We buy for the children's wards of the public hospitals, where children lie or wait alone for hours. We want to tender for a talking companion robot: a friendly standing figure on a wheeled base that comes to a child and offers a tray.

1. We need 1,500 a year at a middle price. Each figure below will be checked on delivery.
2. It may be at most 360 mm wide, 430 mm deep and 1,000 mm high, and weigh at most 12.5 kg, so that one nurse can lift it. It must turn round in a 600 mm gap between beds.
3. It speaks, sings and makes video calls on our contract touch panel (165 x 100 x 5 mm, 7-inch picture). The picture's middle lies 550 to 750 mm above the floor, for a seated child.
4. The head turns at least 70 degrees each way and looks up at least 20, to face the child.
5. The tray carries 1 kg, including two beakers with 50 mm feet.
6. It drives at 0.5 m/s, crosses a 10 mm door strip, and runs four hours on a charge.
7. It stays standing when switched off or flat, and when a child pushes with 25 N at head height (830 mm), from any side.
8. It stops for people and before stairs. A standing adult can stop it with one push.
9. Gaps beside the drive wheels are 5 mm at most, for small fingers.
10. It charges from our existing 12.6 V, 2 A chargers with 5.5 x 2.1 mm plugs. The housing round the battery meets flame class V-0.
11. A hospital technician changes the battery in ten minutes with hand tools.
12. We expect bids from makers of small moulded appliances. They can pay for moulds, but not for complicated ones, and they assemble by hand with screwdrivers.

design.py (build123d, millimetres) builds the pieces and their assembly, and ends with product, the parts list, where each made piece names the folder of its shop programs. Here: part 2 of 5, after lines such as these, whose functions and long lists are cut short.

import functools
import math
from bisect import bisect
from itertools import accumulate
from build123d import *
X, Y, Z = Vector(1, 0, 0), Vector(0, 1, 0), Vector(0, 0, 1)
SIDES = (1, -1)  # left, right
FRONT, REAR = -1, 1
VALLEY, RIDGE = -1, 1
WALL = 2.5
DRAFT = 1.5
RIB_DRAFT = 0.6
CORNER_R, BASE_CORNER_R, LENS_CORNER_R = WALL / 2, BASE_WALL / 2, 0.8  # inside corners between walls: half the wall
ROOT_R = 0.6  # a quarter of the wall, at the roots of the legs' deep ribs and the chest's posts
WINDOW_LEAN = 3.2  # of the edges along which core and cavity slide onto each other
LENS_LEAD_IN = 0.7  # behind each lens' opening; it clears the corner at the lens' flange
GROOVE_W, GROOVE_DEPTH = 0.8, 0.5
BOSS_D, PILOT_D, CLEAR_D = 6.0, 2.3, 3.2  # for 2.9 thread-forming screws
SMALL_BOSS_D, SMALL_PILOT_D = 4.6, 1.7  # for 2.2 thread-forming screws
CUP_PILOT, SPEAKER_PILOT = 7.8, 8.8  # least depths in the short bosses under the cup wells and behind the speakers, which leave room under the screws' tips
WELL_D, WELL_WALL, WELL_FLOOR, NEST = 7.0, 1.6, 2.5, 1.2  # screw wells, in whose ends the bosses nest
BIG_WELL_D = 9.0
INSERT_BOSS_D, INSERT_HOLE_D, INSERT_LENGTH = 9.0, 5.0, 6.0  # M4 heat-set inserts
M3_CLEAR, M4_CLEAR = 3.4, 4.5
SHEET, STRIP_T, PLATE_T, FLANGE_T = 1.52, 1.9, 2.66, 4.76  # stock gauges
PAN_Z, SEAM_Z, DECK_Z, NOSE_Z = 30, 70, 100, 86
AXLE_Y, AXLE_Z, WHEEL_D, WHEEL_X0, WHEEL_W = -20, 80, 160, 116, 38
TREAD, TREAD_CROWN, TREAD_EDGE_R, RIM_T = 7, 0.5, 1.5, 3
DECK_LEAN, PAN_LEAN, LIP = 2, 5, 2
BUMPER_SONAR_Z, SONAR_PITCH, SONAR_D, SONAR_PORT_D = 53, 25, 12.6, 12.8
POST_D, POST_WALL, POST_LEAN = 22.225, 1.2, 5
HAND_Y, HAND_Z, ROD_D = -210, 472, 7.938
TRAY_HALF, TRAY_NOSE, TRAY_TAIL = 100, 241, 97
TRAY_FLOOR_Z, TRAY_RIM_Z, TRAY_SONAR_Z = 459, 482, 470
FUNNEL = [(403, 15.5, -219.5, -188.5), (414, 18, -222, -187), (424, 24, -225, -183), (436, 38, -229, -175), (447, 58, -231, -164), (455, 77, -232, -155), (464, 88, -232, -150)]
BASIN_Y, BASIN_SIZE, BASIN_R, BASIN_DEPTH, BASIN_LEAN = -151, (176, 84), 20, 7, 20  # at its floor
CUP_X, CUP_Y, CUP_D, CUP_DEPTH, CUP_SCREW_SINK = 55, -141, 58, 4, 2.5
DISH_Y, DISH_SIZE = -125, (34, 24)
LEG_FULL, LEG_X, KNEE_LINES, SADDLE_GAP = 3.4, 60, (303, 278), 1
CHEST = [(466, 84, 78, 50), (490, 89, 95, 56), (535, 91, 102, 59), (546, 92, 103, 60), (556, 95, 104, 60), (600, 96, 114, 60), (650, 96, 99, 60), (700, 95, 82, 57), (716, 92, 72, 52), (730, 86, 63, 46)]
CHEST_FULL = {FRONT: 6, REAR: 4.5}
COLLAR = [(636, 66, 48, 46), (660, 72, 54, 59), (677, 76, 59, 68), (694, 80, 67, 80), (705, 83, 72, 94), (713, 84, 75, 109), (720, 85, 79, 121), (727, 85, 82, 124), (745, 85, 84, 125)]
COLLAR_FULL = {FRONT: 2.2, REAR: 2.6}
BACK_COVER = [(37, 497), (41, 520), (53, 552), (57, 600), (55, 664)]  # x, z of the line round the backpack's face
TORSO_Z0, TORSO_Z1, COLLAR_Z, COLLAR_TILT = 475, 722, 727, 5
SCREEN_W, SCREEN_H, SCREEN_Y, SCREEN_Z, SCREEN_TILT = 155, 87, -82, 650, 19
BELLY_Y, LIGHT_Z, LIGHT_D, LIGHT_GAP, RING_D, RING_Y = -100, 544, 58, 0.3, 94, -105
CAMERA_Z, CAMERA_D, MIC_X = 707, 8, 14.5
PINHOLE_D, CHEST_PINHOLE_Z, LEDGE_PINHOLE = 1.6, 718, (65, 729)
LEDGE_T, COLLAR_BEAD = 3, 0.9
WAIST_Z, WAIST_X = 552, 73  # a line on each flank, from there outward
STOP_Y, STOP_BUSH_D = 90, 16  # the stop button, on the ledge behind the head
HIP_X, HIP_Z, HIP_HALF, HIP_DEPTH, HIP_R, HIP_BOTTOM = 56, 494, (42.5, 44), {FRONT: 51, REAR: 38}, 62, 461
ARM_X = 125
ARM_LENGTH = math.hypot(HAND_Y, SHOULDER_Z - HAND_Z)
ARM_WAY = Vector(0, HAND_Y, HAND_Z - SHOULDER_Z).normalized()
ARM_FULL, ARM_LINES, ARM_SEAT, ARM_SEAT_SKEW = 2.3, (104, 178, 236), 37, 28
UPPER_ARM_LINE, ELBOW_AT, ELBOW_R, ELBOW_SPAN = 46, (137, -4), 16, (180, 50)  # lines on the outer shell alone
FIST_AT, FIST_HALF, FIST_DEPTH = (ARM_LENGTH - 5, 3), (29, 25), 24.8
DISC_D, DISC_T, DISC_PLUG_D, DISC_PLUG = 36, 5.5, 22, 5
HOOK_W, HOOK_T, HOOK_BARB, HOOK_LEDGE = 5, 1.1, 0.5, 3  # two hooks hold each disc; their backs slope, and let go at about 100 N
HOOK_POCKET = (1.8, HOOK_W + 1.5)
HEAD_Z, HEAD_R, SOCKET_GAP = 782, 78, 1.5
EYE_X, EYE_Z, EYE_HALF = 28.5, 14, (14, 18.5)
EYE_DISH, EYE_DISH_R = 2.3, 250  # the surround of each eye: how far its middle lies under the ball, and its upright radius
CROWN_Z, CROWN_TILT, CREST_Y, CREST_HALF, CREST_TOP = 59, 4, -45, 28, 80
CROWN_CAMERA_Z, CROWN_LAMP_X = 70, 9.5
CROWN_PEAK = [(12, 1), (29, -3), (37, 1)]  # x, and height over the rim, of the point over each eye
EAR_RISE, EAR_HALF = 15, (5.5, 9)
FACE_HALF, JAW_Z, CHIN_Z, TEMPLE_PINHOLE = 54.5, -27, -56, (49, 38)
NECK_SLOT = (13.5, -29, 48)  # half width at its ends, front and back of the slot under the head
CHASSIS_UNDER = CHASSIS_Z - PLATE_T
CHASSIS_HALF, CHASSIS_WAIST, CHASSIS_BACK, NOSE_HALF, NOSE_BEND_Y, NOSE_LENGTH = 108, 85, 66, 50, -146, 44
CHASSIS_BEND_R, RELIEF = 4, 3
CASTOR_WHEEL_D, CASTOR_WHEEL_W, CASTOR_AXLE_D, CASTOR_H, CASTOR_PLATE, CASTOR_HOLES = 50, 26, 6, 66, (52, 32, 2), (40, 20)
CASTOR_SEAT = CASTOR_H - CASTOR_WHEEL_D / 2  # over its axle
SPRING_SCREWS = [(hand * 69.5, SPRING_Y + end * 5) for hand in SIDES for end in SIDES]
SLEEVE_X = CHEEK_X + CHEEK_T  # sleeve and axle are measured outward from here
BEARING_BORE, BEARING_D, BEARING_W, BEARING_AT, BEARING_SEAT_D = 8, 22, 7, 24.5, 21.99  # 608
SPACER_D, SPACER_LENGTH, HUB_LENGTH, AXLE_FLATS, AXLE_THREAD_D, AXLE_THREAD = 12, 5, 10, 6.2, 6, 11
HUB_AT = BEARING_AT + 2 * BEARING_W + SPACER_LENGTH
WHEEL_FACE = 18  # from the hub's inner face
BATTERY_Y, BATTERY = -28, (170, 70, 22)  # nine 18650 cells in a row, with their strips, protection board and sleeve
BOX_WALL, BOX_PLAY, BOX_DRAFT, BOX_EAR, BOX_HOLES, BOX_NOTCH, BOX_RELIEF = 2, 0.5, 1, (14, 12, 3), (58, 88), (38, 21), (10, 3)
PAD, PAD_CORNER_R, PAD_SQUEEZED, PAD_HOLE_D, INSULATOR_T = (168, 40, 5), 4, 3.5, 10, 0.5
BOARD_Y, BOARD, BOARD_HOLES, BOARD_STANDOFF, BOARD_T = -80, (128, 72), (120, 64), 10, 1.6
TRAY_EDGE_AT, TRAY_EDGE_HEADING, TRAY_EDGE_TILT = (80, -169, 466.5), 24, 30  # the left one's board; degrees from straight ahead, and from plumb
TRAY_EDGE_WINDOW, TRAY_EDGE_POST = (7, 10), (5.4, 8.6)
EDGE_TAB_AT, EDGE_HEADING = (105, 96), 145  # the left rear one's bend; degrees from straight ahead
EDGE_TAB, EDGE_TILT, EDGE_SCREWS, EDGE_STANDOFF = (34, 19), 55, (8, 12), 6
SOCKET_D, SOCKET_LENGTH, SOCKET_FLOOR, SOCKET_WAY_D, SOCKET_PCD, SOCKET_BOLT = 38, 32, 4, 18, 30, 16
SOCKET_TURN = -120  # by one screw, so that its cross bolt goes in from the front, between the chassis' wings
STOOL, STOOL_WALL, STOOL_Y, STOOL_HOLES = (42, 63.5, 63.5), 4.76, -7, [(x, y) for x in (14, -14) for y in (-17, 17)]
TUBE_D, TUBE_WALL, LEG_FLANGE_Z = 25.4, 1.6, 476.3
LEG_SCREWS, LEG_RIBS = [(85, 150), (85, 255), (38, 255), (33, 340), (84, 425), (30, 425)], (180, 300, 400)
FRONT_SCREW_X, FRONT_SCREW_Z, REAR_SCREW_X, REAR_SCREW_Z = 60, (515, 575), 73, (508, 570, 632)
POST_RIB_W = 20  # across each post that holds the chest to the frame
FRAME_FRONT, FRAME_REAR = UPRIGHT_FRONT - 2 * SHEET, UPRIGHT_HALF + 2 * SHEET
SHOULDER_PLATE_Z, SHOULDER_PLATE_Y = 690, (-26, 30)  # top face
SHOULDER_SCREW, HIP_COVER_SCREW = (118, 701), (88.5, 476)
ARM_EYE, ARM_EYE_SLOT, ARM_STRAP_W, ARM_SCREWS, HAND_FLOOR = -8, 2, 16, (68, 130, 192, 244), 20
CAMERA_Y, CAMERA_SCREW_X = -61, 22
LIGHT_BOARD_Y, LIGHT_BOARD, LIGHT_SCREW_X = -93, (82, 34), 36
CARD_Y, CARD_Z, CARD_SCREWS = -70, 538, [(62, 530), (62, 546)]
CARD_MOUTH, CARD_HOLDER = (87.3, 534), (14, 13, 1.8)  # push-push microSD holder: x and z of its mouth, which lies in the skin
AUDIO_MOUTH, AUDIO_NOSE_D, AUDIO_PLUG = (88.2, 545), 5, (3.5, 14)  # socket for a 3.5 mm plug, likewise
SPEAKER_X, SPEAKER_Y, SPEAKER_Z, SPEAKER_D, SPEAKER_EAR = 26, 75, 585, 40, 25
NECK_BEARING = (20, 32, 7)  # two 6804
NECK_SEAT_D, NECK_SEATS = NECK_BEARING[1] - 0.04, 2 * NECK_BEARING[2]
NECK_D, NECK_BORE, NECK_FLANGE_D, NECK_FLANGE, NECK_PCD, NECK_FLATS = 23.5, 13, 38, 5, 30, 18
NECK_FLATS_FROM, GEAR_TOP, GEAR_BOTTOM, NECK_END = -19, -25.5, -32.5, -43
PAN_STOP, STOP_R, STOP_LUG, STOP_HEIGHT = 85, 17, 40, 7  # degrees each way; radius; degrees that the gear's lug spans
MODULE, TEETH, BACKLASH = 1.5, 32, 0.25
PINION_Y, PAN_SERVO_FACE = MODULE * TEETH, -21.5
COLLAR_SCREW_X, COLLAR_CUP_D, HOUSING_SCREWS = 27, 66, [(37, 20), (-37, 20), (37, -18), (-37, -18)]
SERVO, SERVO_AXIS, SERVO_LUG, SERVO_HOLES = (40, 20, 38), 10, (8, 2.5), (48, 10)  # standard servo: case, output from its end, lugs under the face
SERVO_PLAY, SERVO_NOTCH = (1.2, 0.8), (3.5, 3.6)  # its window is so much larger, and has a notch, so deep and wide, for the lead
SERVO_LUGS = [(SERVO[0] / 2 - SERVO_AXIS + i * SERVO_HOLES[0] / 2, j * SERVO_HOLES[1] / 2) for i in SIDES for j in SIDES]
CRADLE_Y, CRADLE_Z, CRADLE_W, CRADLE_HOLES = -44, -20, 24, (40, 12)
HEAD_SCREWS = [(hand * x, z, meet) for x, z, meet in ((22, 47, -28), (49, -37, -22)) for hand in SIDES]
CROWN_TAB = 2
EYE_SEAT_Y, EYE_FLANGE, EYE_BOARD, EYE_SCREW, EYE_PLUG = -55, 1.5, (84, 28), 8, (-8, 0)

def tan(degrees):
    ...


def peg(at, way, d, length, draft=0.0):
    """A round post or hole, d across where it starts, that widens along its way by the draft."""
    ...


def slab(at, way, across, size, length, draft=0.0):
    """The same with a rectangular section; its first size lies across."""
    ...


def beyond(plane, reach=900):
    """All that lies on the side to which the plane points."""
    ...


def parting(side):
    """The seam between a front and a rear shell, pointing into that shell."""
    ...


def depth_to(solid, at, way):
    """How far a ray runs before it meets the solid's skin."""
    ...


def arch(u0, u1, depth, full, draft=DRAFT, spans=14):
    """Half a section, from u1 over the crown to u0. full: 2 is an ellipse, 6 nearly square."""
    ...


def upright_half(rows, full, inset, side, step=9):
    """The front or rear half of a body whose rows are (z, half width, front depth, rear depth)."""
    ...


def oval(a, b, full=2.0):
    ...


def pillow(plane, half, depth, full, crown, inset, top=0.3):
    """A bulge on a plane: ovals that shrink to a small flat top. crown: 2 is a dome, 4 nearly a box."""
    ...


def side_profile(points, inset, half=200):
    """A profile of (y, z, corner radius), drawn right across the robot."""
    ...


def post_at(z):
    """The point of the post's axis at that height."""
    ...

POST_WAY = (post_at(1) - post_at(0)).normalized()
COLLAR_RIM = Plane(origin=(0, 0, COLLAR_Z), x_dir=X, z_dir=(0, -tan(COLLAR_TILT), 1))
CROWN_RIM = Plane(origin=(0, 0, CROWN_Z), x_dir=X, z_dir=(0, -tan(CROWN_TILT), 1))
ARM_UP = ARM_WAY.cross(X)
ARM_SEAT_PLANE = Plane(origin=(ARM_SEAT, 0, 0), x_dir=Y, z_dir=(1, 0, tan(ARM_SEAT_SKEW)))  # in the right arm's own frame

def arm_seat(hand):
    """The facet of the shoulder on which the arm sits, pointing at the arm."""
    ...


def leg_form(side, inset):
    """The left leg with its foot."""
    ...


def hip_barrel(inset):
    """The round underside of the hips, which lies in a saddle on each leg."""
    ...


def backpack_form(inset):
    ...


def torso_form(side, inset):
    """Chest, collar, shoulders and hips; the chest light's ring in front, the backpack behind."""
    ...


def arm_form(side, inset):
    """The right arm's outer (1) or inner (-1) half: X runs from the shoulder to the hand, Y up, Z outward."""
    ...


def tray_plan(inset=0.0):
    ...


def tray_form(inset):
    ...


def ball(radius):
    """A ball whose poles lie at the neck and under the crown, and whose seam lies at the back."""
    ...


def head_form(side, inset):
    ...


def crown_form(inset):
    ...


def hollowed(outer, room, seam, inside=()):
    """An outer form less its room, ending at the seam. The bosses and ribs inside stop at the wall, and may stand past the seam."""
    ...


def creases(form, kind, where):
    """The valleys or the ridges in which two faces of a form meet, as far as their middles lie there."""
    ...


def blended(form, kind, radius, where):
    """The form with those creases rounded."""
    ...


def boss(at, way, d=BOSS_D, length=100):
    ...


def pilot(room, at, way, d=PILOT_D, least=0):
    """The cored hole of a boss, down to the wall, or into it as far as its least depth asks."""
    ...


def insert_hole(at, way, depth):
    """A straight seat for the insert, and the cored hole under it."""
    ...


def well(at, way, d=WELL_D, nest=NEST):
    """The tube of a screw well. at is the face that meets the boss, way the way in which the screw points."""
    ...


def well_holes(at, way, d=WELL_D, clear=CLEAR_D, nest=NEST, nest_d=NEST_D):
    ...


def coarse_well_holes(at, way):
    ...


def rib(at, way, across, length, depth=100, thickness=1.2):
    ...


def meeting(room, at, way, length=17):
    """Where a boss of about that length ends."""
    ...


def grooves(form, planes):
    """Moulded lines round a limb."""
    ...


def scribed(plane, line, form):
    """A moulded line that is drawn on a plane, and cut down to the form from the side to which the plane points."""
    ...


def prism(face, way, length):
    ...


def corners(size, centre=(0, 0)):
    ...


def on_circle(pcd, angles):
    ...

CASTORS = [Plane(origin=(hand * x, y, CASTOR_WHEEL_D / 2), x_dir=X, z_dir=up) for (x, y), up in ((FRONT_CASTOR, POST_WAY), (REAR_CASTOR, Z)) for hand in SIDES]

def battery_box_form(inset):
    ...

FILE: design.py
def battery_box_notches():
    """One in the front wall for the pack's plug, and six in the rim for the heads of screws."""
    heads = [(x, FRONT) for x, _ in SPRING_SCREWS[::2]] + [(x, REAR) for x, _ in STOOL_SCREWS[::2]]
    return [slab((x, end * (BATTERY[1] / 2 + BOX_WALL), CHASSIS_UNDER - depth), Z, X, (width, 2 * BOX_WALL), depth + 1, 3)
            for places, (width, depth) in (([(0, FRONT)], BOX_NOTCH), (heads, BOX_RELIEF)) for x, end in places]


def make_battery_box():
    """Hangs under the chassis on four ears, each between two gussets."""
    (width, reach, thick), wall = BOX_EAR, BATTERY[1] / 2 + BOX_PLAY + BOX_WALL
    with BuildPart() as box:
        add(battery_box_form(0))
        with BuildSketch(Plane.XY.offset(CHASSIS_UNDER)):
            with Locations([(hand * BOX_HOLES[0] / 2, 0) for hand in SIDES]):
                RectangleRounded(width, 2 * (wall + reach), 2)
            with Locations(corners(BOX_HOLES)):
                Circle(M4_CLEAR / 2, mode=Mode.SUBTRACT)
        extrude(amount=-thick)
        slope = side_profile([(end * y, CHASSIS_UNDER - z, 0) for end in SIDES for y, z in ((wall + reach - 2, thick - 0.5), (wall - 1, thick + reach))[::end]], 0)
        for x in (hand * BOX_HOLES[0] / 2 + end * (width / 2 - 1.2) for hand in SIDES for end in SIDES):
            add(rib((x, 0, CHASSIS_UNDER - thick - reach - 1), Z, Y, 2 * (wall + reach), thick + reach) & slope)
        add([battery_box_form(BOX_WALL), *battery_box_notches()], mode=Mode.SUBTRACT)
    return box.part


RIM_R, RIM_Z0 = WHEEL_D / 2 - TREAD, WHEEL_X0 - SLEEVE_X - HUB_AT
RIM_MIDDLE, RIM_Z1 = RIM_Z0 + WHEEL_W / 2, RIM_Z0 + WHEEL_W
RIM_SEAT = [(RIM_R - 0.3, RIM_Z0), (RIM_R, RIM_MIDDLE - 2), (RIM_R + 1.2, RIM_MIDDLE - 1), (RIM_R + 1.2, RIM_MIDDLE + 1), (RIM_R, RIM_MIDDLE + 2), (RIM_R - 0.3, RIM_Z1)]


def hook_pockets(face, across=X):
    """The pockets in the wall of a disc's well, whose mouth lies at that point; they are cored from behind, by blades that taper where they stand in the well."""
    ledges = [(Vector(face) + across * hand * DISC_PLUG_D / 2 - Z * HOOK_LEDGE, across * hand) for hand in SIDES]
    return [slab(at, -Z, across, HOOK_POCKET, 9, WINDOW_LEAN).cut(beyond(Plane(origin=at + out * HOOK_POCKET[0] / 2, z_dir=out + Z * tan(RIB_DRAFT)))) for at, out in ledges]


def make_wheel():
    """A smooth disc outside, ribbed inside; z runs outward from the hub's inner face."""
    well_r, inner = DISC_PLUG_D / 2, RIM_R - RIM_T
    roots = hub_root, well_root, rim_root, well_floor = (7.2, HUB_LENGTH - 3), (well_r + 2.8, WHEEL_FACE - 3), (inner - 0.2, RIM_Z1 - 3), (well_r, HUB_LENGTH)
    with BuildPart() as wheel:
        with BuildSketch(Plane.XZ) as section:
            Polygon((0, 0), (7, 0), hub_root, (well_r + 2.6, HUB_LENGTH - 3), well_root, (DISC_D / 2 + 1, WHEEL_FACE - 3), rim_root, (inner + 0.3, RIM_Z0),
                    *RIM_SEAT, (DISC_D / 2 + 1, WHEEL_FACE), (well_r, WHEEL_FACE), well_floor, (0, HUB_LENGTH), align=None)
            fillet([section.vertices().sort_by_distance(at)[0] for at in roots], BASE_CORNER_R)
        revolve(axis=Axis.Z)
        for k in range(8):
            way = X.rotate(Axis.Z, 45 * k + 22.5)
            add(slab(way * (inner + well_r + 2) / 2 + Z * 2, Z, way, (inner - well_r, 1.5), WHEEL_FACE - 4.6, RIB_DRAFT))
            add(slab(way * 9.2 + Z * 2, Z, way, (7, 1.5), HUB_LENGTH - 4, RIB_DRAFT))
        with BuildSketch():
            Circle(BEARING_BORE / 2 + 0.03)
            Rectangle(BEARING_BORE + 2, AXLE_FLATS + 0.06, mode=Mode.INTERSECT)
        extrude(amount=HUB_LENGTH, mode=Mode.SUBTRACT)
        add(hook_pockets(Z * WHEEL_FACE), mode=Mode.SUBTRACT)
    return wheel.part


def make_tyre():
    shoulder = WHEEL_D / 2 - TREAD_CROWN
    with BuildPart() as tyre:
        with BuildSketch(Plane.XZ) as section:
            with BuildLine():
                Polyline((shoulder, RIM_Z0), *RIM_SEAT, (shoulder, RIM_Z1))
                ThreePointArc((shoulder, RIM_Z1), (WHEEL_D / 2, RIM_MIDDLE), (shoulder, RIM_Z0))
            make_face()
            fillet(section.vertices().group_by(Axis.X)[-1], TREAD_EDGE_R)
        revolve(axis=Axis.Z)
    return tyre.part


def make_disc():
    """The cap on each hand, and on each wheel's nut: a spigot centres it, two hooks hold it, and a blade under the rim prises it off."""
    plug, barb, rim, ceiling = DISC_PLUG_D / 2 - 0.1, DISC_PLUG_D / 2 + HOOK_BARB, DISC_D / 2, DISC_T - 2
    with BuildPart() as hooks:
        with BuildSketch(Plane.XZ):
            Polygon((plug - HOOK_T - 0.1, ceiling), (plug - HOOK_T, -DISC_PLUG), (plug - 0.2, -DISC_PLUG), (barb, -HOOK_LEDGE - 0.6), (barb, -HOOK_LEDGE - 0.3), (plug, -HOOK_LEDGE),
                    (plug, 0), (barb, 0), (barb + 0.05, ceiling), align=None)
        revolve(axis=Axis.Z)
        add(slab(Z * -DISC_PLUG, Z, X, (DISC_D, HOOK_W), 10, RIB_DRAFT), mode=Mode.INTERSECT)
    with BuildPart() as disc:
        with BuildSketch(Plane.XZ) as section:
            Polygon((0, ceiling), (plug - 1.5, ceiling), (plug - 1.3, -HOOK_LEDGE), (plug - 0.5, -HOOK_LEDGE), (plug - 0.05, 1 - HOOK_LEDGE), (plug + 0.05, ceiling),
                    (rim - 2.1, ceiling), (rim - 2, 0), (rim, 0), (rim - 0.15, DISC_T), (0, DISC_T), align=None)
            fillet(section.vertices().sort_by_distance((rim, DISC_T))[0], 2.5)
        revolve(axis=Axis.Z)
        add(slab(Z * ceiling, -Z, X, (DISC_PLUG_D + 2, HOOK_W + 5), 10, RIB_DRAFT), mode=Mode.SUBTRACT)
        add(hooks.part)
        add(slab(Z * (DISC_T - GROOVE_DEPTH), Z, X, (DISC_D, GROOVE_W), 1), mode=Mode.SUBTRACT)  # a line across its face
    return disc.part


# ================================================================ legs
@functools.cache
def leg_joints():
    return [meeting(leg_form(FRONT, WALL), (x, 0, z), -Y) for x, z in LEG_SCREWS]


def leg_saddle():
    return hip_barrel(-SADDLE_GAP)


@functools.cache
def leg_half(side):
    room, tube = leg_form(side, WALL), peg((LEG_X, 0, 0), Z, TUBE_D, 600)
    inside = [rib((LEG_X, side * 0.2, z), Y * side, X, 120).cut(tube) for z in LEG_RIBS]
    inside += [boss(at, -Y) if side == FRONT else well(at, -Y) for at in leg_joints()]
    skin = blended(leg_form(side, 0), VALLEY, CORNER_R, lambda at: at.Y * side > 0 and at.Z > DECK_Z)
    with BuildPart() as leg:
        add(hollowed(skin, room, parting(side), inside))
        fillet(creases(leg.part, VALLEY, lambda at: at.Y * side > TUBE_D / 2 and any(abs(at.Z - z) < WALL for z in LEG_RIBS)), ROOT_R)
        split(bisect_by=Plane(origin=(0, 0, DECK_Z), z_dir=(0, -side * tan(RIB_DRAFT), 1)))
        add(leg_saddle(), mode=Mode.SUBTRACT)
        add([hole for at in leg_joints() for hole in ([pilot(room, at, -Y)] if side == FRONT else coarse_well_holes(at, -Y))], mode=Mode.SUBTRACT)
        add(grooves(leg_form(side, GROOVE_DEPTH), [Plane.XY.offset(z) for z in KNEE_LINES]), mode=Mode.SUBTRACT)
    return leg.part


def make_left_leg_front():
    return leg_half(FRONT)


def make_left_leg_rear():
    return leg_half(REAR)


def make_right_leg_front():
    return mirror(leg_half(FRONT), Plane.YZ)


def make_right_leg_rear():
    return mirror(leg_half(REAR), Plane.YZ)


# ================================================================ torso
FRONT_POSTS = [Vector(hand * FRONT_SCREW_X, FRAME_FRONT, z) for hand in SIDES for z in FRONT_SCREW_Z]
REAR_WELLS = [Vector(hand * REAR_SCREW_X, FRAME_REAR, z) for hand in SIDES for z in REAR_SCREW_Z]
SHELL_JOINTS = [Vector(hand * x, -20, z) for x, z in (SHOULDER_SCREW, HIP_COVER_SCREW) for hand in SIDES]
LIGHT_POSTS = [Vector(hand * LIGHT_SCREW_X, LIGHT_BOARD_Y, LIGHT_Z) for hand in SIDES]
CAMERA_POSTS = [Vector(hand * CAMERA_SCREW_X, CAMERA_Y, CAMERA_Z) for hand in SIDES]
CARD_POSTS = [Vector(x, CARD_Y, z) for x, z in CARD_SCREWS]
SPEAKER_POSTS = [Vector(hand * SPEAKER_X, SPEAKER_Y, SPEAKER_Z + end * SPEAKER_EAR) for hand in SIDES for end in SIDES]


def tube_notches():
    return [peg((hand * LEG_X, 0, HIP_BOTTOM - 6), Z, TUBE_D + 1, 16) for hand in SIDES]


def card_ports():
    """In the left flank; the card's holder and the socket's nose reach through them to the skin."""
    _, width, height = CARD_HOLDER
    return [slab((83.3, CARD_Y - height / 2, CARD_MOUTH[1]), X, Z, (width + 0.4, height + 0.4), 120), peg((83.3, CARD_Y - AUDIO_NOSE_D / 2, AUDIO_MOUTH[1]), X, AUDIO_NOSE_D + 0.3, 120)]


def ledge_pinhole():
    return peg((70, *LEDGE_PINHOLE), X, PINHOLE_D, 120)


def waist_lines(side):
    floor = upright_half(CHEST, CHEST_FULL[side], GROOVE_DEPTH, side, 8)
    return [slab((hand * WAIST_X, 0, WAIST_Z), X * hand, Y, (240, GROOVE_W), 30).cut(floor) for hand in SIDES]


def back_cover_line():
    with BuildSketch() as cover:
        Polygon(*BACK_COVER, *[(-x, z) for x, z in reversed(BACK_COVER)], align=None)
        fillet(cover.vertices(), 12)
    with BuildPart() as line:
        with BuildSketch(Plane.XZ.offset(-62)):
            add(offset(cover.sketch, GROOVE_W / 2, mode=Mode.PRIVATE))
            add(offset(cover.sketch, -GROOVE_W / 2, mode=Mode.PRIVATE), mode=Mode.SUBTRACT)
        extrude(amount=-35)
        add(backpack_form(GROOVE_DEPTH), mode=Mode.SUBTRACT)
    return line.part


def torso_skin(side):
    """Shoulders, collar, hips, crotch, ring and backpack run into the chest with a radius."""
    return blended(torso_form(side, 0), VALLEY, CORNER_R, lambda at: at.Y * side > 0)


def torso_room(side):
    """Rounded behind each edge of the skin."""
    return blended(torso_form(side, WALL), RIDGE, CORNER_R, lambda at: at.Y * side > 0 and at.Z < COLLAR_Z)


def make_torso_front():
    room = torso_room(FRONT)
    inside = [boss(at, -Y, INSERT_BOSS_D) for at in FRONT_POSTS] + [rib(at - Y * 8, -Y, X, POST_RIB_W) for at in FRONT_POSTS]
    inside += [boss(at, -Y) for at in SHELL_JOINTS + LIGHT_POSTS + CARD_POSTS] + [boss(at, -Y, SMALL_BOSS_D) for at in CAMERA_POSTS]
    for hand in SIDES:  # ribs that locate the rear shell
        for z in (590, 612):
            inside.append(rib((hand * 99, -0.5, z), -Y, X, 22, 95, 1.4).fuse(slab((hand * 90.6, 3, z), -Y, X, (4, 1.1), 6, RIB_DRAFT)))
    holes = [insert_hole(at, -Y, depth_to(room, at, -Y)) for at in FRONT_POSTS] + [pilot(room, at, -Y) for at in SHELL_JOINTS + LIGHT_POSTS + CARD_POSTS]
    holes += [pilot(room, at, -Y, SMALL_PILOT_D) for at in CAMERA_POSTS]
    holes.append(peg((0, RING_Y + WALL - LENS_LEAD_IN - LIGHT_GAP, LIGHT_Z), Y, LIGHT_D, 2 * LENS_LEAD_IN, 45))
    seat = arm_seat(1).origin
    with BuildPart() as front:
        add(hollowed(torso_skin(FRONT), room, parting(FRONT), inside))
        split(bisect_by=COLLAR_RIM, keep=Keep.BOTTOM)
        add(holes + tube_notches() + card_ports(), mode=Mode.SUBTRACT)
        add(waist_lines(FRONT), mode=Mode.SUBTRACT)
        with BuildSketch(Plane.XZ.offset(55)):
            with Locations((0, SCREEN_Z)):
                RectangleRounded(SCREEN_W, SCREEN_H * math.cos(math.radians(SCREEN_TILT)), 1.5)
            with Locations((0, LIGHT_Z)):
                Circle(LIGHT_D / 2 + LIGHT_GAP)
            with Locations((0, CAMERA_Z)):
                Circle(CAMERA_D / 2 + 0.1)
            with Locations([(hand * MIC_X, CAMERA_Z) for hand in SIDES]):
                Circle(1)
            with Locations((0, CHEST_PINHOLE_Z)):
                Circle(PINHOLE_D / 2)
        extrude(amount=60, mode=Mode.SUBTRACT)
        add([slab((hand * ARM_X, seat.Y + 16, seat.Z + 1), -Y, X, (SHEET + 1, 18), 32) for hand in SIDES], mode=Mode.SUBTRACT)
        fillet(creases(front.part, VALLEY, lambda at: any(INSERT_BOSS_D / 2 < math.hypot(at.X - post.X, at.Z - post.Z) < POST_RIB_W / 2 + 1 for post in FRONT_POSTS)), ROOT_R)
    return front.part


def make_torso_rear():
    room = torso_room(REAR)
    inside = [well(at, -Y, BIG_WELL_D, 0) for at in REAR_WELLS] + [well(at, -Y) for at in SHELL_JOINTS] + [boss(at, Y) for at in SPEAKER_POSTS]
    for hand in SIDES:
        at = Vector(hand * SPEAKER_X, SPEAKER_Y, SPEAKER_Z)
        inside.append(boss(at, Y, SPEAKER_D, 30).cut(peg(at - Y, Y, SPEAKER_D - 2.8, 32, -RIB_DRAFT)))
    holes = [hole for at in REAR_WELLS for hole in well_holes(at, -Y, BIG_WELL_D, M4_CLEAR, 0)] + [hole for at in SHELL_JOINTS for hole in coarse_well_holes(at, -Y)]
    with BuildPart() as rear:
        add(hollowed(torso_skin(REAR), room, parting(REAR), inside))
        split(bisect_by=COLLAR_RIM, keep=Keep.BOTTOM)
        add(holes + [pilot(room, at, Y, least=SPEAKER_PILOT) for at in SPEAKER_POSTS] + tube_notches() + [ledge_pinhole()], mode=Mode.SUBTRACT)
        add(back_cover_line(), mode=Mode.SUBTRACT)
        add(waist_lines(REAR), mode=Mode.SUBTRACT)
        with BuildSketch(Plane.XZ.offset(-SPEAKER_Y - 2)):  # speaker grilles, and vents under and over them
            for k in range(-2, 3):
                with Locations([(hand * SPEAKER_X, SPEAKER_Z + 6 * k) for hand in SIDES]):
                    SlotOverall(30 - 2.5 * k * k, 2.4)
            with Locations([(0, z + 6 * k) for z in (532, 646) for k in range(3)]):
                SlotOverall(50, 2.4)
        extrude(amount=-20, mode=Mode.SUBTRACT)
    return rear.part


def collar_plan(inset):
    half, depth = COLLAR[-1][1] + 0.5 - inset, {FRONT: 80.5, REAR: 126}
    front, rear = (arch(-half, half, depth[side] - inset, COLLAR_FULL[side], 0) for side in (FRONT, REAR))
    return COLLAR_RIM * Face(Wire([front.mirror(Plane.XZ), rear]))


def collar_socket(more):
    """The socket of the head's ball, with the cup under it that is screwed to the shoulder plate."""
    with BuildPart() as socket:
        add(ball(HEAD_R + SOCKET_GAP + more).translate(Z * HEAD_Z))
        add(peg((0, 0, SHOULDER_PLATE_Z + WALL - more), Z, COLLAR_CUP_D + 2 * more, 30, DRAFT))
    return socket.part


STOP_AT = COLLAR_RIM.shift_origin((0, STOP_Y, COLLAR_Z + STOP_Y * tan(COLLAR_TILT)))  # on the ledge's underside


def make_collar():
    """The top of the torso, which runs back as a ledge and carries the stop button; a bead runs round its edge."""
    top = LEDGE_T + COLLAR_BEAD
    with BuildPart() as collar:
        loft([collar_plan(inset).translate(Z * rise) for inset, rise in ((0, 0), (0.1, top - 2), (0.9, top - 0.6), (2.4, top))], ruled=True)
        loft([collar_plan(inset).translate(Z * rise) for inset, rise in ((8, LEDGE_T), (3, top + 0.5))], ruled=True, mode=Mode.SUBTRACT)
        add(prism(collar_plan(5.3) - collar_plan(6.7), -Z, 2.5))
        add(collar_socket(WALL).cut(beyond(COLLAR_RIM.offset(1))))
        add([collar_socket(0), peg(STOP_AT.offset(LEDGE_T / 2).origin - Z * 4, Z, STOP_BUSH_D + 0.4, 8)], mode=Mode.SUBTRACT)
        fillet(creases(collar.part, RIDGE, lambda at: math.hypot(at.X, at.Y) < COLLAR_CUP_D / 2 + 2 * WALL), CORNER_R + WALL)
        fillet(creases(collar.part, VALLEY, lambda at: math.hypot(at.X, at.Y) < COLLAR_CUP_D), CORNER_R)
        with BuildSketch(Plane.XY.offset(SHOULDER_PLATE_Z)):
            Circle(NECK_FLANGE_D / 2 + 1.5)
            with Locations([(hand * COLLAR_SCREW_X, 0) for hand in SIDES]):
                Circle(CLEAR_D / 2)
        extrude(amount=WALL, mode=Mode.SUBTRACT)
    return collar.part


def make_chest_lens():
    """z runs forward from the lamp board."""
    rim, shoulder, face = LIGHT_D / 2, LIGHT_BOARD_Y - RING_Y - WALL, LIGHT_BOARD_Y - RING_Y
    with BuildPart() as lens:
        with BuildSketch(Plane.XZ) as section:
            with BuildLine():
                Polyline((0, face - 0.8), (0, face + 1.2))
                TangentArc((0, face + 1.2), (rim - 0.05, face), tangent=(1, 0))
                Polyline((rim - 0.05, face), (rim, shoulder), (rim + 2.5, shoulder), (rim + 2.5, shoulder - 1.5), (rim, shoulder - 1.5), (rim - 0.15, 0), (rim - 1.7, 0), (rim - 2, face - 1.9))
                TangentArc((0, face - 0.8), (rim - 2, face - 1.9), tangent=(1, 0))
            make_face()
            fillet([section.vertices().sort_by_distance(at)[0] for at in ((rim, shoulder), (rim, shoulder - 1.5), (rim - 2, face - 1.9))], LENS_CORNER_R)
        revolve(axis=Axis.Z)
    return lens.part


# ================================================================ arms
ARM_JOINTS = [Vector(s, 0, -SHEET / 2 - NEST) for s in ARM_SCREWS]

HAND_FACE, HAND_LEVEL = Vector(ARM_LENGTH, 0, FIST_DEPTH + 0.7), Vector(ARM_WAY.Y, ARM_UP.Y, 0)


def hand_well(more=0.0):
    return peg((ARM_LENGTH, 0, HAND_FLOOR - more), Z, DISC_PLUG_D + 2 * more, 12)


def elbow_line():
    with BuildLine() as line:
        CenterArc(ELBOW_AT, ELBOW_R, *ELBOW_SPAN)
    return scribed(Plane.XY.offset(2), line.line, arm_form(1, GROOVE_DEPTH))


@functools.cache
def arm_half(side):
    """The right arm's outer (1) or inner (-1) shell; the steel strap lies between them."""
    room, seam = arm_form(side, WALL), Plane(origin=(0, 0, 0), x_dir=X, z_dir=Z * side)
    holes = [peg((ARM_LENGTH, 0, -40), Z, ROD_D + 0.2, 80)]
    if side > 0:
        inside = [boss(at, Z) for at in ARM_JOINTS] + [rib((at.X, 0, SHEET / 2), Z, Y, 70) for at in ARM_JOINTS]
        inside.append(peg((ARM_LENGTH, 0, HAND_FLOOR - WALL), Z, DISC_PLUG_D + 5.4, 12, DRAFT))
        holes += [hand_well(), *hook_pockets(HAND_FACE, HAND_LEVEL), *(pilot(room, at, Z) for at in ARM_JOINTS)]
    else:
        inside = [well(at, Z) for at in ARM_JOINTS]
        holes += [hole for at in ARM_JOINTS for hole in well_holes(at, Z)]
    with BuildPart() as arm:
        add(hollowed(arm_form(side, 0), room, seam, inside))
        split(bisect_by=ARM_SEAT_PLANE)
        add(holes, mode=Mode.SUBTRACT)
        add(grooves(arm_form(side, GROOVE_DEPTH), [Plane.YZ.offset(s) for s in ARM_LINES]), mode=Mode.SUBTRACT)
        if side > 0:
            add(grooves(arm_form(side, GROOVE_DEPTH), [Plane.YZ.offset(UPPER_ARM_LINE)]) + [elbow_line()], mode=Mode.SUBTRACT)
    return arm.part


def make_right_arm_outer():
    return arm_half(1)


def make_right_arm_inner():
    return arm_half(-1)


def make_left_arm_outer():
    return mirror(arm_half(1), Plane.XY)


def make_left_arm_inner():
    return mirror(arm_half(-1), Plane.XY)


# ================================================================ tray
TRAY_TOP_Z = TRAY_RIM_Z + WALL
TRAY_SEAM = Plane(origin=(0, 0, TRAY_RIM_Z), x_dir=X, z_dir=-Z)
BASIN_Z = TRAY_TOP_Z - BASIN_DEPTH
CUP_JOINTS = [Vector(hand * CUP_X, CUP_Y, BASIN_Z - CUP_DEPTH - CUP_SCREW_SINK - WALL) for hand in SIDES]
TRAY_JOINTS = [Vector(hand * 62, HAND_Y - 11.5, TRAY_RIM_Z - 11) for hand in SIDES]
TRAY_EDGE_SENSORS = [Pos(hand * TRAY_EDGE_AT[0], *TRAY_EDGE_AT[1:]) * Rot(0, 0, hand * TRAY_EDGE_HEADING) * Rot(-TRAY_EDGE_TILT, 0, 0) for hand in SIDES]
TRAY_EDGE_PILOTS, TRAY_EDGE_PILOT = [Plane(at * Pos(end * EDGE_SCREWS[0], 0, 0)) for at in TRAY_EDGE_SENSORS for end in SIDES], 5.4


def tray_edge_posts():
    """Two posts with slanted tops aim each floor-edge sensor; they are drilled in a jig."""
    return [slab(seat.origin - seat.z_dir * TRAY_EDGE_PILOT / 2 + Z * 7, -Z, seat.x_dir, TRAY_EDGE_POST, 12, RIB_DRAFT).cut(beyond(seat)) for seat in TRAY_EDGE_PILOTS]


def tray_edge_windows():
    through = lambda seat: seat.origin - seat.z_dir * (seat.origin.Z - TRAY_FLOOR_Z - WALL / 2) / seat.z_dir.Z
    return [slab(through(seat) + Z * WALL, -Z, seat.x_dir, TRAY_EDGE_WINDOW, 2 * WALL) for seat in map(Plane, TRAY_EDGE_SENSORS)]


def tray_sonar_ports():
    return [peg((hand * SONAR_PITCH / 2, -TRAY_NOSE + 5.5, TRAY_SONAR_Z), -Y, SONAR_PORT_D, 60) for hand in SIDES]


def tray_rod_port(hand):
    return peg((hand * (TRAY_HALF - 6), HAND_Y, HAND_Z), X * hand, ROD_D + 0.1, 60)


def blended_tray(inset):
    """The collar runs into the tub with a radius."""
    return blended(tray_form(inset), VALLEY, CORNER_R + inset, lambda at: at.Z < TRAY_RIM_Z)


def make_tray(pilots=TRAY_EDGE_PILOTS):
    """The tub of the tray, which tapers to a collar round the post."""
    room = blended(blended_tray(WALL), RIDGE, CORNER_R, lambda at: at.Z < TRAY_FLOOR_Z)
    with BuildPart() as tray:
        add(hollowed(blended_tray(0), room, TRAY_SEAM, [boss(at, -Z) for at in CUP_JOINTS] + [well(at, Z) for at in TRAY_JOINTS] + tray_edge_posts()))
        add([pilot(room, at, -Z, least=CUP_PILOT) for at in CUP_JOINTS] + [hole for at in TRAY_JOINTS for hole in well_holes(at, Z)], mode=Mode.SUBTRACT)
        add(peg(post_at(FUNNEL[0][0] + WALL / 2) - Z * 3, Z, POST_D + 0.45, 6), mode=Mode.SUBTRACT)
        add(tray_sonar_ports() + [tray_rod_port(hand) for hand in SIDES], mode=Mode.SUBTRACT)
        add(tray_edge_windows() + [drilled(seat.origin, -seat.z_dir, PILOT_D, TRAY_EDGE_PILOT) for seat in pilots], mode=Mode.SUBTRACT)
    return tray.part


def tray_hollows(more):
    """The basin behind the handlebar, with two cup wells and a small dish in its floor."""
    with BuildPart() as hollows:
        with BuildSketch(Plane.XY.offset(BASIN_Z - more)):
            with Locations((0, BASIN_Y)):
                RectangleRounded(*(size + 1.4 * more for size in BASIN_SIZE), BASIN_R + 0.7 * more)
        extrude(amount=BASIN_DEPTH + 1 + more / 5, taper=-BASIN_LEAN)
        fillet(hollows.edges().group_by(Axis.Z)[0], 2 + more)
        with BuildSketch(Plane.XY.offset(BASIN_Z - CUP_DEPTH - more)):
            with Locations([(hand * CUP_X, CUP_Y) for hand in SIDES]):
                Circle(CUP_D / 2 - 1 + 0.8 * more)
            with Locations((0, DISH_Y)):
                RectangleRounded(*(size - 2 + 1.6 * more for size in DISH_SIZE), 8 + more)
        extrude(amount=CUP_DEPTH + 1, taper=-10)
        fillet(hollows.edges().group_by(Axis.Z)[0], 1.5 + more)
        add([peg(at + Z * (WALL - more), Z, BOSS_D + 1.5 * more, CUP_SCREW_SINK + 1, DRAFT) for at in CUP_JOINTS])
    return hollows.part


def make_tray_lid():
    with BuildPart() as lid:
        extrude(Pos(0, 0, TRAY_RIM_Z) * tray_plan(), amount=WALL, dir=Z)
        fillet(lid.edges().group_by(Axis.Z)[-1], 2)
        add(tray_hollows(WALL))
        fillet(creases(lid.part, VALLEY, lambda at: at.Z < TRAY_RIM_Z + 0.1), CORNER_R)
        extrude(Pos(0, 0, TRAY_RIM_Z) * (tray_plan(WALL + 1.4) - tray_plan(WALL + 2.8)), amount=3, dir=-Z)
        add([boss(at, Z, BOSS_D, 12) for at in TRAY_JOINTS])
        add(tray_hollows(0), mode=Mode.SUBTRACT)
        add([peg(at - Z, Z, PILOT_D + 0.1, 12, -RIB_DRAFT) for at in TRAY_JOINTS] + [peg(at - Z, Z, CLEAR_D, 5) for at in CUP_JOINTS], mode=Mode.SUBTRACT)
    return lid.part


# ================================================================ head
HEAD_JOINTS = [Vector(x, meet, z) for x, z, meet in HEAD_SCREWS]
CROWN_JOINTS = HEAD_JOINTS[:2]
CRADLE_POSTS = [Vector(x, CRADLE_Y, z) for x, z in corners(CRADLE_HOLES, (0, CRADLE_Z))]
EYE_POSTS = [Vector(0, EYE_SEAT_Y + EYE_FLANGE, EYE_Z + end * EYE_SCREW) for end in SIDES]


def head_wells():
    """Where each well ends, and how deep its boss nests; the upper two bear on the crown's tabs."""
    return [(at + Y * CROWN_TAB, 0) if at in CROWN_JOINTS else (at, NEST) for at in HEAD_JOINTS]


def ear_plane(hand):
    way = Vector(hand, 0, tan(EAR_RISE)).normalized()
    return Plane(origin=way * HEAD_R, x_dir=Y, z_dir=way)


def head_notches(side):
    """The slot in which the neck stands, whose ends stop a forced nod, and the notches for the ears."""
    half, front, back = NECK_SLOT
    seam = half + back * tan(WINDOW_LEAN)
    with BuildPart() as slot:
        with BuildSketch(Plane.XY.offset(-HEAD_R - 4)):
            Polygon((-seam, 0), (-half, front), (half, front), (seam, 0), (half, back), (-half, back), align=None)
        extrude(amount=28)
        split(bisect_by=Plane(origin=(0, 0, -HEAD_R - 3), z_dir=(0, -side * tan(WINDOW_LEAN), 1)))
    return [slot.part] + [slab(p.origin + p.z_dir - Y * side * 2, -p.z_dir, Y, (7.2, 8.2), 5) for p in map(ear_plane, SIDES)]


def eye_prism(hand, more, start=EYE_SEAT_Y, draft=-1.0, length=26):
    """An eye's oval, running forward from its seat, in an upper and a lower face."""
    ovals = [Plane(origin=(hand * EYE_X, start - run, EYE_Z), x_dir=X, z_dir=-Y) * oval(*(half + more + run * tan(draft) for half in EYE_HALF)) for run in (0, length)]
    return Solid.make_loft([Wire([rim.edge().trim(t, t + 0.5) for t in (0, 0.5)]) for rim in ovals], ruled=True)


def eye_surround(hand):
    """The shallow dish out of which the eye bulges."""
    way = Vector(hand * EYE_X, -math.sqrt(HEAD_R**2 - EYE_X**2 - EYE_Z**2), EYE_Z).normalized()
    floor, across = way * (HEAD_R - EYE_DISH), way.cross(Z).normalized()
    return peg(floor - way * 3, way, 48, 10).cut(peg(floor - way * EYE_DISH_R - across * 30, across, 2 * EYE_DISH_R, 60))


def face_lines():
    """A seam down each cheek, and the line of the chin between them."""
    with BuildLine() as jaw:
        ThreePointArc((-FACE_HALF, JAW_Z), (0, CHIN_Z), (FACE_HALF, JAW_Z))
    floor = ball(HEAD_R - GROOVE_DEPTH)
    chin = scribed(Plane.XZ.offset(20), jaw.line, floor) & slab((0, 0, 0), -Y, X, (2 * FACE_HALF, 2 * HEAD_R), HEAD_R + 20)
    return grooves(floor, [Plane.YZ.offset(hand * FACE_HALF) for hand in SIDES]) + [chin]


def crown_peaks():
    """The two points in which the crown reaches down into the forehead."""
    brow = Plane(origin=CROWN_RIM.origin - CROWN_RIM.y_dir * 32, x_dir=X, z_dir=-CROWN_RIM.y_dir)
    return [prism(brow * Face(Wire.make_polygon([(hand * x, rise) for x, rise in CROWN_PEAK])), brow.z_dir, 30) for hand in SIDES]


def make_head_front():
    room = head_form(FRONT, WALL)
    posts = HEAD_JOINTS + CRADLE_POSTS + EYE_POSTS
    inside = [boss(at, -Y) for at in posts] + [eye_prism(hand, 1.7, draft=1) for hand in SIDES]
    inside += [rib((hand * CRADLE_HOLES[0] / 2, CRADLE_Y - 1, CRADLE_Z), -Y, Z, CRADLE_HOLES[1], 40, 0.9) for hand in SIDES]
    sockets = [eye_prism(hand, 0.35, EYE_SEAT_Y + 1, -RIB_DRAFT) for hand in SIDES]
    lead_ins = [eye_prism(hand, 0.55 + LENS_LEAD_IN, EYE_SEAT_Y + 0.2, -45, 2 * LENS_LEAD_IN) for hand in SIDES]
    with BuildPart() as front:
        add(hollowed(head_form(FRONT, 0), room, parting(FRONT), inside))
        with BuildSketch(Plane.XZ):  # lip
            Circle(HEAD_R - WALL / 2 - 0.1)
            Circle(HEAD_R - WALL + 0.1, mode=Mode.SUBTRACT)
        extrude(amount=-LIP)
        split(bisect_by=CROWN_RIM, keep=Keep.BOTTOM)
        add([pilot(room, at, -Y) for at in posts] + sockets + head_notches(FRONT), mode=Mode.SUBTRACT)
        add(peg((TEMPLE_PINHOLE[0], -35, TEMPLE_PINHOLE[1]), -Y, PINHOLE_D, 20), mode=Mode.SUBTRACT)
        for detail in lead_ins + face_lines() + crown_peaks() + [eye_surround(hand) for hand in SIDES]:
            add(detail, mode=Mode.SUBTRACT)
    return front.part


def make_head_rear():
    room = head_form(REAR, WALL).fuse(peg((0, -1, 0), Y, 2 * HEAD_R - WALL + 0.1, LIP + 1.2))
    with BuildPart() as rear:
        add(hollowed(head_form(REAR, 0), room, parting(REAR), [well(at, -Y, WELL_D + 0.6, nest) for at, nest in head_wells()]))
        split(bisect_by=CROWN_RIM, keep=Keep.BOTTOM)
        add([hole for at, nest in head_wells() for hole in well_holes(at, -Y, WELL_D + 0.6, nest=nest)] + head_notches(REAR), mode=Mode.SUBTRACT)
    return rear.part


def crown_ports():
    """For the camera and its two lamps."""
    return [peg((x, CREST_Y + 4, CROWN_CAMERA_Z), -Y, d, 70) for x, d in ((0, CAMERA_D + 0.2), (CROWN_LAMP_X, 3.2), (-CROWN_LAMP_X, 3.2))]


def crown_tab_ports():
    return [peg(at + Y * (CROWN_TAB + 1), -Y, CLEAR_D, 90) for at in CROWN_JOINTS]


CROWN_CENTRE = CROWN_RIM.z_dir * CROWN_RIM.origin.dot(CROWN_RIM.z_dir)
CROWN_R = math.sqrt(HEAD_R**2 - CROWN_CENTRE.length**2) - 0.7  # which leaves a land at the rim


def make_crown():
    tabs = [slab((at.X, at.Y + CROWN_TAB / 2, at.Z - 4.5), Z, X, (8, CROWN_TAB - 0.1), 35, 0.5) for at in CROWN_JOINTS]
    with BuildPart() as crown:
        add(hollowed(crown_form(0), crown_form(WALL - 0.5), CROWN_RIM, tabs))
        add(peg(CROWN_CENTRE - CROWN_RIM.z_dir * 20, CROWN_RIM.z_dir, 2 * CROWN_R, 50), mode=Mode.INTERSECT)
        add([(peak & ball(HEAD_R)).cut(ball(HEAD_R - WALL + 0.5)) for peak in crown_peaks()])
        add(crown_ports() + crown_tab_ports(), mode=Mode.SUBTRACT)
    return crown.part


@functools.cache
def eye_lens():
    """The left eye: a cup whose flange lies between the face's seat and the lamp board."""
    with BuildPart() as lens:
        add(eye_prism(1, 0.2, EYE_SEAT_Y + 0.5))
        add(ball(HEAD_R + 0.3), mode=Mode.INTERSECT)
        add(eye_prism(1, 1.7, EYE_SEAT_Y + EYE_FLANGE, 0, EYE_FLANGE))
        add(eye_prism(1, -1.3, EYE_SEAT_Y + 2) & ball(HEAD_R - 1.4), mode=Mode.SUBTRACT)
        fillet(creases(lens.part, VALLEY, lambda at: at.Y < EYE_SEAT_Y + EYE_FLANGE), LENS_CORNER_R)
    return lens.part


def make_left_eye():
    return eye_lens()


def make_right_eye():
    return mirror(eye_lens(), Plane.YZ)


def make_ear():
    """A stud that the seam of the head traps; z points out of the head."""
    with BuildPart() as ear:
        add(pillow(Plane.XY, [half + 0.2 for half in EAR_HALF], 1.7, 2, 2.6, 0))
        for hand in SIDES:
            split(bisect_by=Plane(origin=(0, 0, 0), z_dir=(-hand * tan(RIB_DRAFT), 0, 1)))
        add(slab((0, 0, 0.5), -Z, X, (3, 8), WALL + 0.9))
        with BuildSketch(Plane.XY.offset(-WALL - 0.4)):
            Rectangle(6, 10)
        extrude(amount=-1.3)
    return ear.part


# ================================================================ neck mouldings
def gear_outline():
    """Involute teeth, 20 degrees, one of them on +X."""
    pitch = MODULE * TEETH / 2
    base, tip, root = pitch * math.cos(math.radians(20)), pitch + MODULE, pitch - 1.25 * MODULE
    involute = lambda r: math.sqrt(max((r / base) ** 2 - 1, 0)) - math.acos(min(base / r, 1))
    half = lambda r: (math.pi * MODULE / 4 - BACKLASH / 4) / pitch + involute(pitch) - involute(r)
    edges = []
    for k in range(TEETH):
        point = lambda r, flank, k=k: Vector(r, 0).rotate(Axis.Z, math.degrees(2 * math.pi * k / TEETH + flank * half(r)))
        edges += [Edge.make_three_point_arc(*(point(r, flank) for r in (root, pitch, tip)[::-flank])) for flank in (-1, 1)]
        edges += [Edge.make_line(point(tip, -1), point(tip, 1)), Edge.make_line(point(root, 1), point(root, -1, k + 1))]
    return Face(Wire(edges))


def gear_blank():
    """Rim and web; the web lies at the top."""
    with BuildPart() as gear:
        add(prism(Pos(0, 0, GEAR_BOTTOM) * gear_outline(), Z, GEAR_TOP - GEAR_BOTTOM))
        add(peg((0, 0, GEAR_TOP - WALL), -Z, MODULE * (TEETH - 6), 10, DRAFT), mode=Mode.SUBTRACT)
    return gear.part


def pan_stop(z, height, facing, span):
    """An arc of wall. The gear's meets the housing's when a hand twists the head past its range, and so saves the leads."""
    with BuildPart() as stop:
        with BuildSketch(Plane.XY.offset(z)):
            Circle(STOP_R + WALL / 2 + 0.1)
            Circle(STOP_R - WALL / 2 - 0.1, mode=Mode.SUBTRACT)
            Polygon((0, 0), *on_circle(4 * STOP_R, (facing - span / 2, facing, facing + span / 2)), align=None, mode=Mode.INTERSECT)
        extrude(amount=height, taper=RIB_DRAFT)
    return stop.part


def make_neck_gear():
    with BuildPart() as gear:
        add([gear_blank(), pan_stop(GEAR_TOP, STOP_HEIGHT, -90, STOP_LUG)])
        add([peg((0, 0, GEAR_TOP - 1), Z, NECK_D + 0.5, -NECK_SEATS - GEAR_TOP + 1, -1), peg((0, 0, GEAR_TOP - 1), -Z, NECK_D + 1.5, GEAR_TOP - GEAR_BOTTOM - 1, -1)])
        with BuildSketch(Plane.XY.offset(GEAR_BOTTOM)):
            Circle(NECK_BEARING[0] / 2 + 0.04)
            Rectangle(NECK_FLATS + 0.08, NECK_D, mode=Mode.INTERSECT)
        extrude(amount=20, mode=Mode.SUBTRACT)
        add(peg((0, 0, NECK_FLATS_FROM - 1.5), Z, NECK_BEARING[0] + 0.1, 14, 1), mode=Mode.SUBTRACT)
    return gear.part


def servo_spline(z, length, play=0.0):
    """The 25 teeth on a standard servo's output."""
    with BuildPart() as spline:
        with BuildSketch(Plane.XY.offset(z)):
            Polygon(*[tuple(Vector((2.7 if k % 2 else 2.95) + play, 0).rotate(Axis.Z, 360 * k / 50))[:2] for k in range(50)], align=None)
        extrude(amount=length)
    return spline.part


def make_pan_pinion():
    floor = PAN_SERVO_FACE - 7
    with BuildPart() as gear:
        add(gear_blank())
        add([peg((0, 0, GEAR_TOP - 1), Z, 11, 2.5, -1), peg((0, 0, GEAR_TOP - 1), -Z, 11, GEAR_TOP - 1 - floor + 2, -1)])
        add([servo_spline(floor, 8, 0.04), peg((0, 0, floor - 3), Z, CLEAR_D, 4)], mode=Mode.SUBTRACT)
    return gear.part


def servo_window():
    """About the output's axis: the case passes through it, and the lead through the notch in its end."""
    (length, width, _), (deep, wide) = SERVO, SERVO_NOTCH
    with BuildSketch() as window:
        with Locations((length / 2 - SERVO_AXIS, 0)):
            Rectangle(length + SERVO_PLAY[0], width + SERVO_PLAY[1])
        with Locations((-SERVO_AXIS - SERVO_PLAY[0] / 2, 0)):
            SlotOverall(2 * deep, wide)
    return window.sketch


def make_neck_housing(seat=NECK_SEAT_D, seat_draft=0.0):
    """Holds the two neck bearings under the shoulder plate, and the pan servo behind them."""
    screws = HOUSING_SCREWS + [(hand * COLLAR_SCREW_X, 0) for hand in SIDES]
    lugs, lug_z = [(x, PINION_Y + y) for x, y in SERVO_LUGS], PAN_SERVO_FACE + sum(SERVO_LUG)
    with BuildPart() as housing:
        with BuildSketch():
            with Locations((0, 1)):
                RectangleRounded(86, 50, 6)
            with Locations((SERVO[0] / 2 - SERVO_AXIS, PINION_Y - 5)):
                RectangleRounded(60, 42, 5)
            with Locations((0, PINION_Y)):
                add(servo_window(), mode=Mode.SUBTRACT)
        extrude(amount=-WALL)
        add(peg((0, 0, -NECK_SEATS - WALL), Z, NECK_BEARING[1] + 2 * WALL, NECK_SEATS + 1, 1))
        fillet(creases(housing.part, VALLEY, lambda at: math.hypot(at.X, at.Y) < COLLAR_SCREW_X), CORNER_R)
        add(pan_stop(-NECK_SEATS - WALL, -STOP_HEIGHT, 90, 360 - STOP_LUG - 2 * PAN_STOP))
        fillet(creases(housing.part, VALLEY, lambda at: math.hypot(at.X, at.Y) < STOP_R - 1), CORNER_R)
        add([boss((x, y, -10), Z, BOSS_D, 9) for x, y in screws] + [boss((x, y, lug_z), Z, BOSS_D, -lug_z - 1) for x, y in lugs])
        add([slab((x, 30, -8), Z, Y, (26, 1.5), 7, 1) for x in (-14, 34)])
        add([peg((0, 0, 0), -Z, seat, NECK_SEATS, -seat_draft), peg((0, 0, 0), -Z, NECK_BEARING[1] - 4, NECK_SEATS + WALL)], mode=Mode.SUBTRACT)
        add([peg((x, y, 1), -Z, PILOT_D + 0.1, 14, -RIB_DRAFT) for x, y in screws + lugs], mode=Mode.SUBTRACT)
    return housing.part


# ================================================================ sheet steel
def fold(flat, at, out, length, angle=90, t=SHEET, radius=None):
    """A bend, of inside radius t unless another is given, along an edge of a flat. Gives the bend, and the plane of the flange beyond it: x along the bend, y outward."""
    root, out = flat.from_local_coords(at), flat.x_dir * out[0] + flat.y_dir * out[1]
    edge, radius = out.cross(flat.z_dir), radius or t
    axis = Axis(root + flat.z_dir * (t + radius if angle > 0 else -radius), edge if angle > 0 else -edge)
    section = Face(Wire.make_polygon([root + edge * length / 2 * i + flat.z_dir * t * j for i, j in ((-1, 0), (1, 0), (1, 1), (-1, 1))]))
    turned = lambda point: Vector(Vertex(*point).rotate(axis, abs(angle)))
    return Solid.revolve(section, abs(angle), axis), Plane(origin=turned(root), x_dir=edge, z_dir=turned(root + flat.z_dir) - turned(root))


def flange(plane, outline, holes=(), radius=3, t=SHEET):
    """The flat beyond a bend. outline: its corners, starting with those on the bend; holes: (point in the piece, diameter)."""
    with BuildPart() as flat:
        with BuildSketch(plane) as sketch:
            Polygon(*outline, align=None)
            if radius:
                fillet([v for v in sketch.vertices() if v.Y > 0.01], radius)
            for at, d in holes:
                with Locations(tuple(plane.to_local_coords(Vector(at)))[:2]):
                    Circle(d / 2, mode=Mode.SUBTRACT)
        extrude(amount=t, dir=plane.z_dir)
    return flat.part


def tab(width, height):
    return [(-width / 2, 0), (width / 2, 0), (width / 2, height), (-width / 2, height)]


def from_the_side(plane, outline):
    """An outline of (y, z), on a flange that faces sideways."""
    return [tuple(plane.to_local_coords(Vector(0, y, z)))[:2] for y, z in outline]


CHASSIS = Plane.XY.offset(CHASSIS_UNDER)
CASTOR_SCREWS = [castor.location * Pos(x, y, CASTOR_SEAT) for castor in CASTORS for x, y in corners(CASTOR_HOLES)]
STOOL_SCREWS = [(hand * LEG_X + x, STOOL_Y + y) for hand in SIDES for x, y in STOOL_HOLES]
BOX_SCREWS = corners(BOX_HOLES, (0, BATTERY_Y))
PAD_HOLES = [(x, y - BATTERY_Y) for x, y in STOOL_SCREWS if abs(y - BATTERY_Y) < PAD[1] / 2]
DRIVE_BOARD_HOLES = [(k * BOARD_HOLES[0] / 2, end * BOARD_HOLES[1] / 2) for k in (-1, 0, 1) for end in SIDES]
BOARD_SCREWS = [(x, BOARD_Y + y) for x, y in DRIVE_BOARD_HOLES]
SOCKET_SCREWS = on_circle(SOCKET_PCD, (90, 210, 330))
NOSE_BEND, NOSE = fold(CHASSIS, (0, NOSE_BEND_Y), (0, -1), 2 * NOSE_HALF, -POST_LEAN, PLATE_T, CHASSIS_BEND_R)
SOCKET = Plane(origin=post_at(0) + POST_WAY * ((NOSE.origin - post_at(0)).dot(POST_WAY) + PLATE_T), x_dir=X, z_dir=POST_WAY)
POST_SOCKET = SOCKET.location * Rot(0, 0, SOCKET_TURN)
EDGE_FOLDS = [fold(CHASSIS, (hand * EDGE_TAB_AT[0], EDGE_TAB_AT[1]), tuple((-Y).rotate(Axis.Z, hand * EDGE_HEADING)), EDGE_TAB[0], EDGE_TILT, PLATE_T, CHASSIS_BEND_R) for hand in SIDES]
REAR_EDGE_SENSORS = [plane.location * Pos(0, EDGE_SCREWS[1], PLATE_T - EDGE_STANDOFF - BOARD_T) for _, plane in EDGE_FOLDS]


def edge_tab_root(outer, inner):
    """The chassis' outline out to a sensor's tab, along its bend and back; its two sides are so long."""
    out, along = (way.rotate(Axis.Z, EDGE_HEADING) for way in (-Y, X * EDGE_TAB[0] / 2))
    return [tuple(Vector(EDGE_TAB_AT) + at)[:2] for at in (-along - out * outer, -along, along, along - out * inner)]


def castor_step(flat, at, out, outline, castors):
    """Two bends that lead from a flat of the chassis up to a seat for those castors. The seat's outline starts with its two corners on the bend."""
    width = outline[1][0] - outline[0][0]
    rise = flat.to_local_coords(castors[0].origin).Z + CASTOR_SEAT - PLATE_T - 2 * CHASSIS_BEND_R
    lower, riser = fold(flat, at, out, width, 90, PLATE_T, CHASSIS_BEND_R)
    upper, seat = fold(riser, (0, rise), (0, 1), width, -90, PLATE_T, CHASSIS_BEND_R)
    holes = [(castor.from_local_coords(hole), M4_CLEAR) for castor in castors for hole in corners(CASTOR_HOLES)]
    return [lower, flange(riser, tab(width, rise), (), 0, PLATE_T), upper, flange(seat, outline, holes, 5, PLATE_T)]
